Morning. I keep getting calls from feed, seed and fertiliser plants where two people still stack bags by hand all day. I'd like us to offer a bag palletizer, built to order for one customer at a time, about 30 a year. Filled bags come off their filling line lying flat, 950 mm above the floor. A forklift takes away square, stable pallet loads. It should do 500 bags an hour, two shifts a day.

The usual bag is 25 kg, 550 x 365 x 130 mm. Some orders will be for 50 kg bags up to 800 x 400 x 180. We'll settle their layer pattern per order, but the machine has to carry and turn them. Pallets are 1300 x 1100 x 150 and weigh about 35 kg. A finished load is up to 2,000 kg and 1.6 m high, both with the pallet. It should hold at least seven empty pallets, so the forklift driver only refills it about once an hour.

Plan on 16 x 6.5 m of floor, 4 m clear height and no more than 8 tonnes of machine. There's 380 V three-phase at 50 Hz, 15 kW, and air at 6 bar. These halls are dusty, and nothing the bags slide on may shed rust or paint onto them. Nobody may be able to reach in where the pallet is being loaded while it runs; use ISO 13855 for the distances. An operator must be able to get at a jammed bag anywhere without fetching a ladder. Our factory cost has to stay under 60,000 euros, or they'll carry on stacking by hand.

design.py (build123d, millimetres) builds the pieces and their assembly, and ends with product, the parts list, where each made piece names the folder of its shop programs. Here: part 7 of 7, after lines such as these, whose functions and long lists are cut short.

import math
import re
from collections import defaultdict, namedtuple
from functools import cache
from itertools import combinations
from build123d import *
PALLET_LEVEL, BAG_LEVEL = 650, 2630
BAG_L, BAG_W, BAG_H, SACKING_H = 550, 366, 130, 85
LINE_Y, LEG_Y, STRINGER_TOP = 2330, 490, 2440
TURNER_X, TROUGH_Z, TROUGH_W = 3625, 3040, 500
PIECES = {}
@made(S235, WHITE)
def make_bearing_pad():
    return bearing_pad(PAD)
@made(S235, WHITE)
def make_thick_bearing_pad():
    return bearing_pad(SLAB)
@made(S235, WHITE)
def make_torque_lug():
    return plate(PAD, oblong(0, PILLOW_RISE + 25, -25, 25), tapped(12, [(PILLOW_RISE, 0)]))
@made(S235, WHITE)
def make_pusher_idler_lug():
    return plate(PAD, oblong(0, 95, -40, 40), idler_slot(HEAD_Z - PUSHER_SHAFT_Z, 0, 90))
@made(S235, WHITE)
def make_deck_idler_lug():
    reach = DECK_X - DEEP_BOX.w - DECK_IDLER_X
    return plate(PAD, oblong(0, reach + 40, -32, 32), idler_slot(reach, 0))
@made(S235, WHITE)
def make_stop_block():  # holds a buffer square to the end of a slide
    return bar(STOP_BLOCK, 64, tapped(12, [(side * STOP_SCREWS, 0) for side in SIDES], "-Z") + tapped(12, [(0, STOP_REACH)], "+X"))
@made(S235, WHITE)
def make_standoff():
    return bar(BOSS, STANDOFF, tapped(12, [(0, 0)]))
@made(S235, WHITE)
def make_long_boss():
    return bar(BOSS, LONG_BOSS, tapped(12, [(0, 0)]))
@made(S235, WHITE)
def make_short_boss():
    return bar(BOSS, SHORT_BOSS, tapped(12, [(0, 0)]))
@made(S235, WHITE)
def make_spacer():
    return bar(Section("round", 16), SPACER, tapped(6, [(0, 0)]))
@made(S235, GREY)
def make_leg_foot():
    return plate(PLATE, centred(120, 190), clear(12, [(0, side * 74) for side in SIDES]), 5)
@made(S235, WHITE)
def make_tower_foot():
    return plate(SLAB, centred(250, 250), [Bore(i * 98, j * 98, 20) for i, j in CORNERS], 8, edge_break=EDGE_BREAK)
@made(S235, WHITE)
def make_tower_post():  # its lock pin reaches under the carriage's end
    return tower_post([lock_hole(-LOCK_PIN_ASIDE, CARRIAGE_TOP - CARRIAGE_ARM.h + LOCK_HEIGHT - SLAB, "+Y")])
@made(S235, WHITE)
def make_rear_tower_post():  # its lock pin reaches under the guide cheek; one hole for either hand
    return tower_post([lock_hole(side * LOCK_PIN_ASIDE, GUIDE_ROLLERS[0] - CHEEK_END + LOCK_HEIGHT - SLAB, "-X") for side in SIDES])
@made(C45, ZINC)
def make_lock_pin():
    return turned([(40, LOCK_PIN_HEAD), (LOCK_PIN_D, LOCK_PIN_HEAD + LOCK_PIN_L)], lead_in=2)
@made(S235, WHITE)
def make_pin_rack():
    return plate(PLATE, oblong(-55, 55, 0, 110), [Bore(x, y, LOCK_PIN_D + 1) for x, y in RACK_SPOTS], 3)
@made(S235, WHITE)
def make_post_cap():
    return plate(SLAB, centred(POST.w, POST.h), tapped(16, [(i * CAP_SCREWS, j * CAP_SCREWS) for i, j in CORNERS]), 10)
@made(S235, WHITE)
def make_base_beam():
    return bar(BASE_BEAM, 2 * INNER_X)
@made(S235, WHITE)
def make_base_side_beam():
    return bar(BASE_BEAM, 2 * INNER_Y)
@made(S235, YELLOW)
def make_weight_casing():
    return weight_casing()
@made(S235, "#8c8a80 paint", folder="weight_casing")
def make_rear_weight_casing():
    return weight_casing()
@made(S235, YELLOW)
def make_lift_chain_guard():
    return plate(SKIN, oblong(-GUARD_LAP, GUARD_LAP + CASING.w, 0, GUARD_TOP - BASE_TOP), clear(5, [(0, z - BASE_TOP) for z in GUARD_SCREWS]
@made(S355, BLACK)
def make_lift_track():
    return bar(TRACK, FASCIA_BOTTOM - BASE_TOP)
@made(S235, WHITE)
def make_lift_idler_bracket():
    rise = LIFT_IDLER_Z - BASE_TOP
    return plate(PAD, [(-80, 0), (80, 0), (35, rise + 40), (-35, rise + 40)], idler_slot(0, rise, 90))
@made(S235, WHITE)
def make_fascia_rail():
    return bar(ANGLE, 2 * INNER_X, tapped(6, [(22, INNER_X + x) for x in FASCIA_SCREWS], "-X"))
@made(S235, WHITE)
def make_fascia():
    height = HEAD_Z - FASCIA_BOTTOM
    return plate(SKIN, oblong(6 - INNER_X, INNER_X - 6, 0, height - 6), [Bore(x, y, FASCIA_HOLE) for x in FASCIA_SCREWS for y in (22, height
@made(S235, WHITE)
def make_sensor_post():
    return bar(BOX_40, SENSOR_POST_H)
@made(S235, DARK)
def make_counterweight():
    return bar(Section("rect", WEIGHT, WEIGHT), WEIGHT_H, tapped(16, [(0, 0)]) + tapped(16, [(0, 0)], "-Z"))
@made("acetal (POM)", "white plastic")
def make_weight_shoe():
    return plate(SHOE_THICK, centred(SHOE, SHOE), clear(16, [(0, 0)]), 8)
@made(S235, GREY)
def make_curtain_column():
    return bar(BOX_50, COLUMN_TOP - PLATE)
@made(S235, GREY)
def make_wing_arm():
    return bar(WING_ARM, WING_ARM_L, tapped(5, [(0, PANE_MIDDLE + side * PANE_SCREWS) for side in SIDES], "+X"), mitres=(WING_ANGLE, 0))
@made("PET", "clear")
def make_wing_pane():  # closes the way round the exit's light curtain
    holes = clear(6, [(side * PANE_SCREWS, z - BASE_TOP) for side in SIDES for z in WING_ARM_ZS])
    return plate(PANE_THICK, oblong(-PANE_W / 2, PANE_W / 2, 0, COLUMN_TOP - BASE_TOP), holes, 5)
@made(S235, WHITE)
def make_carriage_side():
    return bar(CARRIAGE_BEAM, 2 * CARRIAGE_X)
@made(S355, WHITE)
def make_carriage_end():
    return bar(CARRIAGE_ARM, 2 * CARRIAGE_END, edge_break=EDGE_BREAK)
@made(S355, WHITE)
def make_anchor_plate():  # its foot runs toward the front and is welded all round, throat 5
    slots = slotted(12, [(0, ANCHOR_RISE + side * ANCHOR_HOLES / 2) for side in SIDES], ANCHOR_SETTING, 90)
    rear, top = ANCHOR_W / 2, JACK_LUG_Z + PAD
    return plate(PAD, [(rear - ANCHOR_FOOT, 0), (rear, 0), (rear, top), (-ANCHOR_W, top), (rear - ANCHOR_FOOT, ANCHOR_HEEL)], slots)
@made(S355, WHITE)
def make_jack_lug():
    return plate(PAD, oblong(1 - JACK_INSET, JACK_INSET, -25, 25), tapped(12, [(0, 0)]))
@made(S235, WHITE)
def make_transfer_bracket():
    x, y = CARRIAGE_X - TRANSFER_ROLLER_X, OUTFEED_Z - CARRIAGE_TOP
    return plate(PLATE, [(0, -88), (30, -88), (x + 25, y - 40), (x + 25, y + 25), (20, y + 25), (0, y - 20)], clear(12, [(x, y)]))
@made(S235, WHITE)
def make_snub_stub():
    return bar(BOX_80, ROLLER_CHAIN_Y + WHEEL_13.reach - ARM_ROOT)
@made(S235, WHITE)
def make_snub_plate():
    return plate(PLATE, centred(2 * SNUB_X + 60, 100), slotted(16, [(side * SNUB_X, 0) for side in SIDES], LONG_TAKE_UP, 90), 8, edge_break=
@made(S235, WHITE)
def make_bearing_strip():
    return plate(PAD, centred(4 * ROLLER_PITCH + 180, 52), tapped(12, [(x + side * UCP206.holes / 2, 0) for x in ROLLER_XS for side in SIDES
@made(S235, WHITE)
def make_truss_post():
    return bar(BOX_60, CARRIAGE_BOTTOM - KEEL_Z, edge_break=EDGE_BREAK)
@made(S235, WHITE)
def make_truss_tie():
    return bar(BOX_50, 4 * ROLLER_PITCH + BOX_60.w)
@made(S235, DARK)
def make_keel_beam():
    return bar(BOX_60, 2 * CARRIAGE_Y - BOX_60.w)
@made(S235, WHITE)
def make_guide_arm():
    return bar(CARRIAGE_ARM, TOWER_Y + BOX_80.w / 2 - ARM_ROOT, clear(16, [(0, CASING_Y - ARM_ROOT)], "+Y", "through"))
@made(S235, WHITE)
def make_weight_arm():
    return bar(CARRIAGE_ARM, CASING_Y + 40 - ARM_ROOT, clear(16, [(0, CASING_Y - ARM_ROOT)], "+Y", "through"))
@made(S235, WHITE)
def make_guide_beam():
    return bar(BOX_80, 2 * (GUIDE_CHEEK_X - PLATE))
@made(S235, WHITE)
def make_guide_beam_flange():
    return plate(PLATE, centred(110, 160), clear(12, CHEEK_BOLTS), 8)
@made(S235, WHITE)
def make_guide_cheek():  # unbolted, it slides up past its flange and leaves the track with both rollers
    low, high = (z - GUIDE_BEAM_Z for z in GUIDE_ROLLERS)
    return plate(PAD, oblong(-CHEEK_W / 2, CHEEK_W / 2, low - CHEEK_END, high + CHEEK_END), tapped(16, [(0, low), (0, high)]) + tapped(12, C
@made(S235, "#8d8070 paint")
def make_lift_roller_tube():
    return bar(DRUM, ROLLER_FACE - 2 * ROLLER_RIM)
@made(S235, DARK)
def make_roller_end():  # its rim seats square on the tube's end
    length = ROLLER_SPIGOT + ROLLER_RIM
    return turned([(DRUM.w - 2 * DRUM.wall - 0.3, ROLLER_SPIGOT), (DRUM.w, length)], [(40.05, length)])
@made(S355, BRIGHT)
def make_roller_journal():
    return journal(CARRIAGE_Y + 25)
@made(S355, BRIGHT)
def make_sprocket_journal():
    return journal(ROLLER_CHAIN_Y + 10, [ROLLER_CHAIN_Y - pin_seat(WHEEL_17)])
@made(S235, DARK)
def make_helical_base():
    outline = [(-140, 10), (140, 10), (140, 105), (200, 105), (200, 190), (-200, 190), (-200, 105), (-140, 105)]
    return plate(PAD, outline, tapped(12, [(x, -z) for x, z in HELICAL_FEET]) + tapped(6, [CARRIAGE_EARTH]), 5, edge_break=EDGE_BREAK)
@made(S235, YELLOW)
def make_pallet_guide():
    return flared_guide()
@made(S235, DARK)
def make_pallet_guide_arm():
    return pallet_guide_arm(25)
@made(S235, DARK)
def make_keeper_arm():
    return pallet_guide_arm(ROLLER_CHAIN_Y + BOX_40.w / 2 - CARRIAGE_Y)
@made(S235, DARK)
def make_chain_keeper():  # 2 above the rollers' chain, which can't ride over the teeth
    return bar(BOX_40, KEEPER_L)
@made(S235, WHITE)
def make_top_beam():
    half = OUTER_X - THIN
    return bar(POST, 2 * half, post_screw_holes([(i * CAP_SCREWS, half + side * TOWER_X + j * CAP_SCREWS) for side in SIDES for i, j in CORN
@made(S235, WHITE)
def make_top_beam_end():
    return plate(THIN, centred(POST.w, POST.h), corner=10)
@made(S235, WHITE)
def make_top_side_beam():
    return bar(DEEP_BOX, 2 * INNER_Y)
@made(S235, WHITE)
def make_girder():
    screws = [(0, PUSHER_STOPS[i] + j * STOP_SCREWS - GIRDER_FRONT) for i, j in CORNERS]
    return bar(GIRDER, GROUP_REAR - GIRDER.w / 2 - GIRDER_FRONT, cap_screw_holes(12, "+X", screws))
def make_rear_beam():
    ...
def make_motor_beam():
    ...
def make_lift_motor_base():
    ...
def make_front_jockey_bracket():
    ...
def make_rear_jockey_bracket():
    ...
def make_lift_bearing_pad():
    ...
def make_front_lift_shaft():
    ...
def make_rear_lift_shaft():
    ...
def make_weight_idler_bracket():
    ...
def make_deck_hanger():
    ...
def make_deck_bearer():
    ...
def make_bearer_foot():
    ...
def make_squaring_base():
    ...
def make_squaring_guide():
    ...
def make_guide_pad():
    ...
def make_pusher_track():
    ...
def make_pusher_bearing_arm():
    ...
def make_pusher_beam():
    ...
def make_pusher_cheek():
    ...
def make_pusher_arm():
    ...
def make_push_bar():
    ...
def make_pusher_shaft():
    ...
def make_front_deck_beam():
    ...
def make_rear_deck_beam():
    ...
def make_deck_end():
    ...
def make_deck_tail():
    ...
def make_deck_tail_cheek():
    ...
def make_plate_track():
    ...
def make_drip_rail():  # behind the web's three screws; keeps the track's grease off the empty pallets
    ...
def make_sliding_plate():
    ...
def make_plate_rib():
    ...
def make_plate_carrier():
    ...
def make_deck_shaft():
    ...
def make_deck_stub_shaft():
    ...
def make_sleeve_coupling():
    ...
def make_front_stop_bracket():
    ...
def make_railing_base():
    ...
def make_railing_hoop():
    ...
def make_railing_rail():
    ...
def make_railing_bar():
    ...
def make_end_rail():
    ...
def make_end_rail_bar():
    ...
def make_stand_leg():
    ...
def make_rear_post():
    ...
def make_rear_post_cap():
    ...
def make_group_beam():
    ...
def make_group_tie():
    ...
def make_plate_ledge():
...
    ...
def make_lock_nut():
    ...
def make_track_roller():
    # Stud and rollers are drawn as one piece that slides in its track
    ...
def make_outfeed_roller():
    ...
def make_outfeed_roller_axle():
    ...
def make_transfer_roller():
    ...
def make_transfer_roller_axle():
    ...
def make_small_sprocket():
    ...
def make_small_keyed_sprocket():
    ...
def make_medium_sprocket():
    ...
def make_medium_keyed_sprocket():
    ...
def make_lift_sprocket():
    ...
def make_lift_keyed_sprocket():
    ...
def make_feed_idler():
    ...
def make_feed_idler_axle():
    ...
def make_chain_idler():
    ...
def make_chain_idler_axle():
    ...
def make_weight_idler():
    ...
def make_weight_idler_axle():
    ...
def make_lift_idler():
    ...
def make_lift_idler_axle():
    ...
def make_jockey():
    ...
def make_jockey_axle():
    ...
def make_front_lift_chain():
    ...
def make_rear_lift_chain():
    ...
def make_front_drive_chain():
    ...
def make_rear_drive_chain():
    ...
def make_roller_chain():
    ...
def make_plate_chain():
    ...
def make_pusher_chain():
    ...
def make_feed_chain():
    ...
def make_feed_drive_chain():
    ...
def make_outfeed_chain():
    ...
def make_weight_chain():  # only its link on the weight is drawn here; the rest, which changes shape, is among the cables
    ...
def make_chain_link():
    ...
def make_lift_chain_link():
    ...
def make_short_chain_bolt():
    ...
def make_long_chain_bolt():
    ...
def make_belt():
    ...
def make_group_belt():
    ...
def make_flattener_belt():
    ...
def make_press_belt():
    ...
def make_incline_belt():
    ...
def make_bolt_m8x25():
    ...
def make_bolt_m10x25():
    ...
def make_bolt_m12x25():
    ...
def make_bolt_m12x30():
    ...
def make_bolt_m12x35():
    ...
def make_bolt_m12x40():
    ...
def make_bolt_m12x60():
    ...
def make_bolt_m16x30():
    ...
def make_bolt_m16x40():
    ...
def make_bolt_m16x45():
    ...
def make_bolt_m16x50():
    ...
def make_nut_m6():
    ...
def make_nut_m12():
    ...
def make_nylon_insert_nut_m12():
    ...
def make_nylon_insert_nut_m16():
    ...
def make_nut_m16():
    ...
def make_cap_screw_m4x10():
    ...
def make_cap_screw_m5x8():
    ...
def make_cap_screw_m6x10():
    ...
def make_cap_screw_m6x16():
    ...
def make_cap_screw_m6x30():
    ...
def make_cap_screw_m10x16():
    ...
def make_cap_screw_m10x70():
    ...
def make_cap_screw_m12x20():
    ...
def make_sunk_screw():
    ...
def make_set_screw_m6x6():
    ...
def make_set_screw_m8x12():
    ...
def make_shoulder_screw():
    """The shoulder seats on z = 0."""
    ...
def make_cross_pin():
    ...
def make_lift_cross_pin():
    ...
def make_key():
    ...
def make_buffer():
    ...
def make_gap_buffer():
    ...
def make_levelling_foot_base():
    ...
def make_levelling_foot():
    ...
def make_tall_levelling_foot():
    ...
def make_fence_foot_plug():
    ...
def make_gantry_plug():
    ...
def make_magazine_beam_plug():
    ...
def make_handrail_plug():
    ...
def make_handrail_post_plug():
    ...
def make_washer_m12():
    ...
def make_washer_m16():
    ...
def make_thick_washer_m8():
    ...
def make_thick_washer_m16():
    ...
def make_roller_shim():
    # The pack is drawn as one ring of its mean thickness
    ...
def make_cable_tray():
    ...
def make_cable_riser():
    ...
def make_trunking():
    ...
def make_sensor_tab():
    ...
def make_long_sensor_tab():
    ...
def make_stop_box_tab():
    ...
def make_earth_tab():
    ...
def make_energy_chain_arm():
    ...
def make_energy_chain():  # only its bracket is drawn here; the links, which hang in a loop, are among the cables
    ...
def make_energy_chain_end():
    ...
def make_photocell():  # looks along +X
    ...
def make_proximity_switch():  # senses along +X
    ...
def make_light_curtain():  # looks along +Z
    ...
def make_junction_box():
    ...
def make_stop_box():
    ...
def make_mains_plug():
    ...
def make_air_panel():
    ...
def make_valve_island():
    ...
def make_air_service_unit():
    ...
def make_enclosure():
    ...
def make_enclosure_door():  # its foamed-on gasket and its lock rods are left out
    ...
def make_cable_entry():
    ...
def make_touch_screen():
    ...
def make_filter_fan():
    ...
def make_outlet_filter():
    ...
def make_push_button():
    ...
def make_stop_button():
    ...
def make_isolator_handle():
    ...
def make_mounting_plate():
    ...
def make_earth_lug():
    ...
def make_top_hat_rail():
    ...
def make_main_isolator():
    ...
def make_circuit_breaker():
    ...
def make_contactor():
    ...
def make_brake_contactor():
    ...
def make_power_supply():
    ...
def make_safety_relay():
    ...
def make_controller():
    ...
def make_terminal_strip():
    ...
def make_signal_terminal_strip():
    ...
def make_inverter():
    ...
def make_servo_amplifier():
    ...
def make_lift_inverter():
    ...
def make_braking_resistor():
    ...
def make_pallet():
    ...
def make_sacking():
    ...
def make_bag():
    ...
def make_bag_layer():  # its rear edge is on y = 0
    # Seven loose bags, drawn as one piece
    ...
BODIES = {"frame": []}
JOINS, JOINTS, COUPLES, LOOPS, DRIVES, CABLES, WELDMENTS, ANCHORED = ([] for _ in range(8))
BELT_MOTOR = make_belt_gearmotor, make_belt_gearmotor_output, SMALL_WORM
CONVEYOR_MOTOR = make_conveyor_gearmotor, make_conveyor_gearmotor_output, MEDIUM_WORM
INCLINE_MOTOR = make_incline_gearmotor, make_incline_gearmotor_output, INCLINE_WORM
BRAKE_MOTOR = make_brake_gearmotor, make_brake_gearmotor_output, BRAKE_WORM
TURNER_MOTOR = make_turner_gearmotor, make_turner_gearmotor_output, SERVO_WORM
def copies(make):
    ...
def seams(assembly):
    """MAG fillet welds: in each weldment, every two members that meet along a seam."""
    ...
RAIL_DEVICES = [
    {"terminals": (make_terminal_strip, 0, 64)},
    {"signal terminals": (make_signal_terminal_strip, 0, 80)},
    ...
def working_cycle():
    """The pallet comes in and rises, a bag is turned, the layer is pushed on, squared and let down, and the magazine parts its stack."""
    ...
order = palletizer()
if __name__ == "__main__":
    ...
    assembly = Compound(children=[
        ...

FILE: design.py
        *copies(make_rear_beam),  # Rear beam
        *copies(make_motor_beam),  # Motor beam
        *copies(make_lift_motor_base),  # Lift motor base
        *copies(make_front_jockey_bracket),  # Front jockey bracket
        *copies(make_rear_jockey_bracket),  # Rear jockey bracket
        *copies(make_lift_bearing_pad),  # Lift bearing pad
        *copies(make_front_lift_shaft),  # Front lift shaft
        *copies(make_rear_lift_shaft),  # Rear lift shaft
        *copies(make_weight_idler_bracket),  # Weight idler bracket
        *copies(make_deck_hanger),  # Deck hanger
        *copies(make_deck_bearer),  # Deck bearer
        *copies(make_bearer_foot),  # Bearer foot
        *copies(make_squaring_base),  # Squaring base
        *copies(make_squaring_guide),  # Squaring guide
        *copies(make_guide_pad),  # Guide pad
        *copies(make_pusher_track),  # Pusher track
        *copies(make_pusher_bearing_arm),  # Pusher bearing arm
        *copies(make_pusher_beam),  # Pusher beam
        *copies(make_pusher_cheek),  # Pusher cheek
        *copies(make_pusher_arm),  # Pusher arm
        *copies(make_push_bar),  # Push bar
        *copies(make_pusher_shaft),  # Pusher shaft
        *copies(make_front_deck_beam),  # Front deck beam
        *copies(make_rear_deck_beam),  # Rear deck beam
        *copies(make_deck_end),  # Deck end
        *copies(make_deck_tail),  # Deck tail
        *copies(make_deck_tail_cheek),  # Deck tail cheek
        *copies(make_plate_track),  # Plate track
        *copies(make_drip_rail),  # Drip rail
        *copies(make_sliding_plate),  # Sliding plate
        *copies(make_plate_rib),  # Plate rib
        *copies(make_plate_carrier),  # Plate carrier
        *copies(make_deck_shaft),  # Deck shaft
        *copies(make_deck_stub_shaft),  # Deck stub shaft
        *copies(make_sleeve_coupling),  # Sleeve coupling
        *copies(make_front_stop_bracket),  # Front stop bracket
        *copies(make_railing_base),  # Railing base
        *copies(make_railing_hoop),  # Railing hoop
        *copies(make_railing_rail),  # Railing rail
        *copies(make_railing_bar),  # Railing bar
        *copies(make_end_rail),  # End rail
        *copies(make_end_rail_bar),  # End rail bar
        *copies(make_stand_leg),  # Stand leg
        *copies(make_rear_post),  # Rear post
        *copies(make_rear_post_cap),  # Rear post cap
        *copies(make_group_beam),  # Group beam
        *copies(make_group_tie),  # Group tie
        *copies(make_plate_ledge),  # Plate ledge
        *copies(make_buffer_plate),  # Buffer plate
        *copies(make_buffer_plate_rib),  # Buffer plate rib
        *copies(make_stringer),  # Stringer
        *copies(make_stand_tie),  # Stand tie
        *copies(make_belt_side),  # Belt side
        *copies(make_turner_belt_side),  # Turner belt side
        *copies(make_group_belt_side),  # Group belt side
        *copies(make_flattener_side),  # Flattener side
        *copies(make_press_side),  # Press side
        *copies(make_incline_side),  # Incline side
        *copies(make_belt_bed),  # Belt bed
        *copies(make_group_belt_bed),  # Group belt bed
        *copies(make_press_bed),  # Press bed
        *copies(make_incline_bed),  # Incline bed
        *copies(make_bed_tie),  # Bed tie
        *copies(make_press_tie),  # Press tie
        *copies(make_bed_strip),  # Bed strip
        *copies(make_drum_tube),  # Drum tube
        *copies(make_drum_disc),  # Drum disc
        *copies(make_drum_shaft),  # Drum shaft
        *copies(make_drive_shaft),  # Drive shaft
        *copies(make_bag_guide),  # Bag guide
        *copies(make_bag_guide_stay),  # Bag guide stay
        *copies(make_bag_guide_rail),  # Bag guide rail
        *copies(make_walkway_beam),  # Walkway beam
        *copies(make_walkway_joist),  # Walkway joist
        *copies(make_walkway_brace),  # Walkway brace
        *copies(make_walkway_floor),  # Walkway floor
        *copies(make_toe_board),  # Toe board
        *copies(make_walkway_end),  # Walkway end
        *copies(make_stair_head),  # Stair head
        *copies(make_stair_stringer),  # Stair stringer
        *copies(make_stair_foot),  # Stair foot
        *copies(make_stair_tread),  # Stair tread
        *copies(make_handrail),  # Handrail
        *copies(make_handrail_post),  # Handrail post
        *copies(make_handrail_boss),  # Handrail boss
        *copies(make_handrail_post_boss),  # Handrail post boss
        *copies(make_gantry_post),  # Gantry post
        *copies(make_front_rest_post),  # Front rest post
        *copies(make_rear_rest_post),  # Rear rest post
        *copies(make_gantry_rail),  # Gantry rail
        *copies(make_gantry_tie),  # Gantry tie
        *copies(make_turner_trough),  # Turner trough
        *copies(make_turner_boss),  # Turner boss
        *copies(make_spindle_housing),  # Spindle housing
        *copies(make_seal_sleeve),  # Seal sleeve
        *copies(make_turner_spindle),  # Turner spindle
        *copies(make_turner_hub),  # Turner hub
        *copies(make_turner_beam),  # Turner beam
        *copies(make_turner_cheek),  # Turner cheek
        *copies(make_pivot_bush),  # Pivot bush
        *copies(make_paddle_bar),  # Paddle bar
        *copies(make_paddle),  # Paddle
        *copies(make_paddle_lever),  # Paddle lever
        *copies(make_pivot_lug),  # Pivot lug
        *copies(make_press_stop),  # Press stop
        *copies(make_rest_bracket),  # Rest bracket
        *copies(make_incline_leg),  # Incline leg
        *copies(make_incline_base),  # Incline base
        *copies(make_incline_tie),  # Incline tie
        *copies(make_incline_prop),  # Incline prop
        *copies(make_incline_bed_tie),  # Incline bed tie
        *copies(make_incline_torque_plate),  # Incline torque plate
        *copies(make_incline_boss),  # Incline boss
        *copies(make_incline_drum_tube),  # Incline drum tube
        *copies(make_incline_drum_shaft),  # Incline drum shaft
        *copies(make_incline_drive_shaft),  # Incline drive shaft
        *copies(make_incline_bed_strip),  # Incline bed strip
        *copies(make_incline_gusset),  # Incline gusset
        *copies(make_tail_guard),  # Tail guard
        *copies(make_incline_guide),  # Incline guide
        *copies(make_fence_hoop),  # Fence hoop
        *copies(make_fence_rail),  # Fence rail
        *copies(make_fence_bar),  # Fence bar
        *copies(make_fence_top_bar),  # Fence top bar
        *copies(make_fence_foot),  # Fence foot
        *copies(make_fence_strut),  # Fence strut
        *copies(make_magazine_leg),  # Magazine leg
        *copies(make_leg_sole),  # Leg sole
        *copies(make_magazine_beam),  # Magazine beam
        *copies(make_lifter_tie),  # Lifter tie
        *copies(make_magazine_stub),  # Magazine stub
        *copies(make_feed_motor_tie),  # Feed motor tie
        *copies(make_feed_motor_base),  # Feed motor base
        *copies(make_feed_rail),  # Feed rail

        *copies(make_wear_strip),  # Wear strip
        *copies(make_feed_idler_cheek),  # Feed idler cheek
        *copies(make_outrigger_pad),  # Outrigger pad
        *copies(make_feed_bearing_arm),  # Feed bearing arm
        *copies(make_outrigger),  # Outrigger
        *copies(make_feed_guide),  # Feed guide
        *copies(make_feed_guide_stub),  # Feed guide stub
        *copies(make_post_stub),  # Post stub
        *copies(make_cage_post_cap),  # Cage post cap
        *copies(make_cage_post),  # Cage post
        *copies(make_cage_tie),  # Cage tie
        *copies(make_funnel_fin),  # Funnel fin
        *copies(make_pawl_tube),  # Pawl tube
        *copies(make_pawl_journal),  # Pawl journal
        *copies(make_pallet_finger),  # Pallet finger
        *copies(make_finger_crank),  # Finger crank
        *copies(make_cylinder_lug),  # Cylinder lug
        *copies(make_lifter_mount),  # Lifter mount
        *copies(make_lifter_table),  # Lifter table
        *copies(make_lifter_post),  # Lifter post
        *copies(make_sensor_stem),  # Sensor stem
        *copies(make_feed_shaft),  # Feed shaft
        *copies(make_front_outfeed_beam),  # Front outfeed beam
        *copies(make_rear_outfeed_beam),  # Rear outfeed beam
        *copies(make_outfeed_end),  # Outfeed end
        *copies(make_pallet_stop),  # Pallet stop
        *copies(make_outfeed_snub_bracket),  # Outfeed snub bracket
        *copies(make_outfeed_leg),  # Outfeed leg
        *copies(make_outfeed_tie),  # Outfeed tie
        *copies(make_countershaft),  # Countershaft
        *copies(make_front_outfeed_cover),  # Front outfeed cover
        *copies(make_rear_outfeed_cover),  # Rear outfeed cover
        *copies(make_chain_hood),  # Chain hood
        *copies(make_belt_gearmotor),  # Belt gearmotor
        *copies(make_belt_gearmotor_output),  # Belt gearmotor output
        *copies(make_conveyor_gearmotor),  # Conveyor gearmotor
        *copies(make_conveyor_gearmotor_output),  # Conveyor gearmotor output
        *copies(make_incline_gearmotor),  # Incline gearmotor
        *copies(make_incline_gearmotor_output),  # Incline gearmotor output
        *copies(make_brake_gearmotor),  # Brake gearmotor
        *copies(make_brake_gearmotor_output),  # Brake gearmotor output
        *copies(make_turner_gearmotor),  # Turner gearmotor
        *copies(make_turner_gearmotor_output),  # Turner gearmotor output
        *copies(make_torque_bush),  # Torque bush
        *copies(make_feed_gearmotor),  # Feed gearmotor
        *copies(make_roller_gearmotor),  # Roller gearmotor
        *copies(make_helical_gearmotor_output),  # Helical gearmotor output
        *copies(make_lift_gearmotor),  # Lift gearmotor
        *copies(make_lift_gearmotor_output),  # Lift gearmotor output
        *copies(make_paddle_cylinder),  # Paddle cylinder
        *copies(make_paddle_cylinder_rod),  # Paddle cylinder rod
        *copies(make_finger_cylinder),  # Finger cylinder
        *copies(make_finger_cylinder_rod),  # Finger cylinder rod
        *copies(make_squaring_cylinder),  # Squaring cylinder
        *copies(make_squaring_cylinder_slide),  # Squaring cylinder slide
        *copies(make_lifter_cylinder),  # Lifter cylinder
        *copies(make_lifter_cylinder_slide),  # Lifter cylinder slide
        *copies(make_pillow_block),  # Pillow block
        *copies(make_pillow_block_ring),  # Pillow block ring
        *copies(make_lift_pillow_block),  # Lift pillow block
        *copies(make_lift_pillow_block_ring),  # Lift pillow block ring
        *copies(make_flange_bearing),  # Flange bearing
        *copies(make_flange_bearing_ring),  # Flange bearing ring
        *copies(make_take_up),  # Take up
        *copies(make_take_up_ring),  # Take up ring
        *copies(make_taper_cup),  # Taper cup
        *copies(make_taper_cone),  # Taper cone
        *copies(make_spindle_seal),  # Spindle seal
        *copies(make_grease_nipple),  # Grease nipple
        *copies(make_lock_nut),  # Lock nut
        *copies(make_track_roller),  # Track roller
        *copies(make_outfeed_roller),  # Outfeed roller
        *copies(make_outfeed_roller_axle),  # Outfeed roller axle
        *copies(make_transfer_roller),  # Transfer roller
        *copies(make_transfer_roller_axle),  # Transfer roller axle
        *copies(make_small_sprocket),  # Small sprocket
        *copies(make_small_keyed_sprocket),  # Small keyed sprocket
        *copies(make_medium_sprocket),  # Medium sprocket
        *copies(make_medium_keyed_sprocket),  # Medium keyed sprocket
        *copies(make_lift_sprocket),  # Lift sprocket
        *copies(make_lift_keyed_sprocket),  # Lift keyed sprocket
        *copies(make_feed_idler),  # Feed idler
        *copies(make_feed_idler_axle),  # Feed idler axle
        *copies(make_chain_idler),  # Chain idler
        *copies(make_chain_idler_axle),  # Chain idler axle
        *copies(make_weight_idler),  # Weight idler
        *copies(make_weight_idler_axle),  # Weight idler axle
        *copies(make_lift_idler),  # Lift idler
        *copies(make_lift_idler_axle),  # Lift idler axle
        *copies(make_jockey),  # Jockey
        *copies(make_jockey_axle),  # Jockey axle
        *copies(make_front_lift_chain),  # Front lift chain
        *copies(make_rear_lift_chain),  # Rear lift chain
        *copies(make_front_drive_chain),  # Front drive chain
        *copies(make_rear_drive_chain),  # Rear drive chain
        *copies(make_roller_chain),  # Roller chain
        *copies(make_plate_chain),  # Plate chain
        *copies(make_pusher_chain),  # Pusher chain
        *copies(make_feed_chain),  # Feed chain
        *copies(make_feed_drive_chain),  # Feed drive chain
        *copies(make_outfeed_chain),  # Outfeed chain
        *copies(make_weight_chain),  # Weight chain
        *copies(make_chain_link),  # Chain link
        *copies(make_lift_chain_link),  # Lift chain link
        *copies(make_short_chain_bolt),  # Short chain bolt
        *copies(make_long_chain_bolt),  # Long chain bolt
        *copies(make_belt),  # Belt
        *copies(make_group_belt),  # Group belt
        *copies(make_flattener_belt),  # Flattener belt
        *copies(make_press_belt),  # Press belt
        *copies(make_incline_belt),  # Incline belt
        *copies(make_bolt_m8x25),  # Bolt M8x25
        *copies(make_bolt_m10x25),  # Bolt M10x25
        *copies(make_bolt_m12x25),  # Bolt M12x25
        *copies(make_bolt_m12x30),  # Bolt M12x30
        *copies(make_bolt_m12x35),  # Bolt M12x35
        *copies(make_bolt_m12x40),  # Bolt M12x40
        *copies(make_bolt_m12x60),  # Bolt M12x60
        *copies(make_bolt_m16x30),  # Bolt M16x30
        *copies(make_bolt_m16x40),  # Bolt M16x40
        *copies(make_bolt_m16x45),  # Bolt M16x45
        *copies(make_bolt_m16x50),  # Bolt M16x50
        *copies(make_nut_m6),  # Nut M6
        *copies(make_nut_m12),  # Nut M12
        *copies(make_nylon_insert_nut_m12),  # Nylon insert nut M12
        *copies(make_nylon_insert_nut_m16),  # Nylon insert nut M16
        *copies(make_nut_m16),  # Nut M16
        *copies(make_cap_screw_m4x10),  # Cap screw M4x10
        *copies(make_cap_screw_m5x8),  # Cap screw M5x8
        *copies(make_cap_screw_m6x10),  # Cap screw M6x10
        *copies(make_cap_screw_m6x16),  # Cap screw M6x16
        *copies(make_cap_screw_m6x30),  # Cap screw M6x30
        *copies(make_cap_screw_m10x16),  # Cap screw M10x16
        *copies(make_cap_screw_m10x70),  # Cap screw M10x70
        *copies(make_cap_screw_m12x20),  # Cap screw M12x20
        *copies(make_sunk_screw),  # Sunk screw
        *copies(make_set_screw_m6x6),  # Set screw M6x6
        *copies(make_set_screw_m8x12),  # Set screw M8x12
        *copies(make_shoulder_screw),  # Shoulder screw
        *copies(make_cross_pin),  # Cross pin
        *copies(make_lift_cross_pin),  # Lift cross pin
        *copies(make_key),  # Key
        *copies(make_buffer),  # Buffer
        *copies(make_gap_buffer),  # Gap buffer
        *copies(make_levelling_foot_base),  # Levelling foot base
        *copies(make_levelling_foot),  # Levelling foot
        *copies(make_tall_levelling_foot),  # Tall levelling foot
        *copies(make_fence_foot_plug),  # Fence foot plug
        *copies(make_gantry_plug),  # Gantry plug
        *copies(make_magazine_beam_plug),  # Magazine beam plug
        *copies(make_handrail_plug),  # Handrail plug
        *copies(make_handrail_post_plug),  # Handrail post plug
        *copies(make_washer_m12),  # Washer M12
        *copies(make_washer_m16),  # Washer M16
        *copies(make_thick_washer_m8),  # Thick washer M8
        *copies(make_thick_washer_m16),  # Thick washer M16
        *copies(make_roller_shim),  # Roller shim
        *copies(make_cable_tray),  # Cable tray
        *copies(make_cable_riser),  # Cable riser
        *copies(make_trunking),  # Trunking
        *copies(make_sensor_tab),  # Sensor tab
        *copies(make_long_sensor_tab),  # Long sensor tab
        *copies(make_stop_box_tab),  # Stop box tab
        *copies(make_earth_tab),  # Earth tab
        *copies(make_energy_chain_arm),  # Energy chain arm
        *copies(make_energy_chain),  # Energy chain
        *copies(make_energy_chain_end),  # Energy chain end
        *copies(make_photocell),  # Photocell
        *copies(make_proximity_switch),  # Proximity switch
        *copies(make_light_curtain),  # Light curtain
        *copies(make_junction_box),  # Junction box
        *copies(make_stop_box),  # Stop box
        *copies(make_mains_plug),  # Mains plug
        *copies(make_air_panel),  # Air panel
        *copies(make_valve_island),  # Valve island
        *copies(make_air_service_unit),  # Air service unit
        *copies(make_enclosure),  # Enclosure
        *copies(make_enclosure_door),  # Enclosure door
        *copies(make_cable_entry),  # Cable entry
        *copies(make_touch_screen),  # Touch screen
        *copies(make_filter_fan),  # Filter fan
        *copies(make_outlet_filter),  # Outlet filter
        *copies(make_push_button),  # Push button
        *copies(make_stop_button),  # Stop button
        *copies(make_isolator_handle),  # Isolator handle
        *copies(make_mounting_plate),  # Mounting plate
        *copies(make_earth_lug),  # Earth lug
        *copies(make_top_hat_rail),  # Top hat rail
        *copies(make_main_isolator),  # Main isolator
        *copies(make_circuit_breaker),  # Circuit breaker
        *copies(make_contactor),  # Contactor
        *copies(make_brake_contactor),  # Brake contactor
        *copies(make_power_supply),  # Power supply
        *copies(make_safety_relay),  # Safety relay
        *copies(make_controller),  # Controller
        *copies(make_terminal_strip),  # Terminal strip
        *copies(make_signal_terminal_strip),  # Signal terminal strip
        *copies(make_inverter),  # Inverter
        *copies(make_servo_amplifier),  # Servo amplifier
        *copies(make_lift_inverter),  # Lift inverter
        *copies(make_braking_resistor),  # Braking resistor
        *copies(make_pallet),  # Pallet
        *copies(make_sacking),  # Sacking
        *copies(make_bag),  # Bag
        *copies(make_bag_layer),  # Bag layer
    ])
    product = {
        "name": "High-level bag palletizer",
        "yearly": 30,

        "pieces": PIECES,
        "bodies": BODIES,
        # Bolts, shoulder screws and roller studs in tapped holes are set with medium thread locker, which isn't listed as a join
        "joins": seams(assembly) + JOINS,
        "joints": JOINTS,
        "loops": LOOPS,
        "couples": COUPLES,
        "drives": DRIVES,
        "tools": [{"on": "Carriage side-1", "at": [0, 0, PALLET_LEVEL], "payload_kg": 2000},
                  {"on": "Turner beam-1", "at": [TURNER_X, LINE_Y, BAG_LEVEL + BAG_H / 2], "payload_kg": 50}],
        # 380 V, three phases, 50 A: mains plug, main isolator, two contactors in series, three breakers of 25 A.
        #   Cores are 10 mm2 up to the breakers and 4 mm2 behind them; in the cabinet one core of each circuit is drawn
        #   Breaker 1 (11 A): inverters of the transfer, turner and buffer belts (1.1 A each), flattener and press belts (1.5 A each),
        #     incline (2.7 A, brake) and the turner's servo amplifier (2.5 A, brake, absolute encoder).
        #   Breaker 2 (13 A): inverters of plates and pusher (3.5 A each, brake, encoder), lift rollers and pallet feed (1.5 A each, brake),
        #     grouping belt and outfeed (1.5 A each).
        #   Breaker 3 (13 A): the lift's inverter (brake, encoder) with its braking resistor, and the supply of all seven brakes, which passes two
        #     brake contactors in series and then each drive's brake relay. No brake is fed from a drive's DC link.
        #   Each motor has one cable from the terminal strip, 4 x 2.5 mm2 with earth; a hybrid one has pairs for brake and encoder too: 105 of 112 poles.
        # 24 V, 10 A: power supply behind the isolator; controller, touch screen, safety relay, contactor coils, fan, valves and sensors.
        #   the valve island and the air service unit have one multicore each: about 150 of the signal strip's 210 poles.
        #   The controller reaches the drives by a fieldbus chain, starts no step before the cylinders of the last one report their ends,
        #   and stops the lift when a switch no longer sees its drive chain.
        # Stop circuit, two channels: six stop buttons (door, exit, magazine, turner, flattener, incline foot) and the light curtains at the exit
        #   and behind the tower go to the safety relay. It takes safe torque off at all 14 drives, drops the brake contactors, the mains contactors
        # Earth: from the plug over the isolator's earth terminal to the terminal strip, and from there to each motor and to lugs on mounting plate, door,
        #   tower, carriage, grouping station, both stands, the flattener's hinged frame, incline, magazine and outfeed.
        # Air, 6 bar: the works' hose on the service unit's nipple, valve island, two hoses to each cylinder; the turner's two cylinders share a valve.
        #   The stack lifter has the 5/3 valve, which stops it at its middle switch. Without air the stack's weight keeps the fingers in.
        "cables": CABLES,
        "order": order,
        "show": working_cycle(),
        "carries": [{"on": [f"Lift roller tube-{k}" for k in (2, 3, 4)], "newtons": 20000},
                    {"on": ["Sliding plate-1", "Sliding plate-2"], "newtons": 2500},
                    {"on": ["Walkway floor-1"], "newtons": 1500}],
        "stands": False,
        "mounted": ANCHORED,  # their floor anchors are left out
        "spec": {"grams": 6000000, "volts": 380, "watts": 15000},
    }
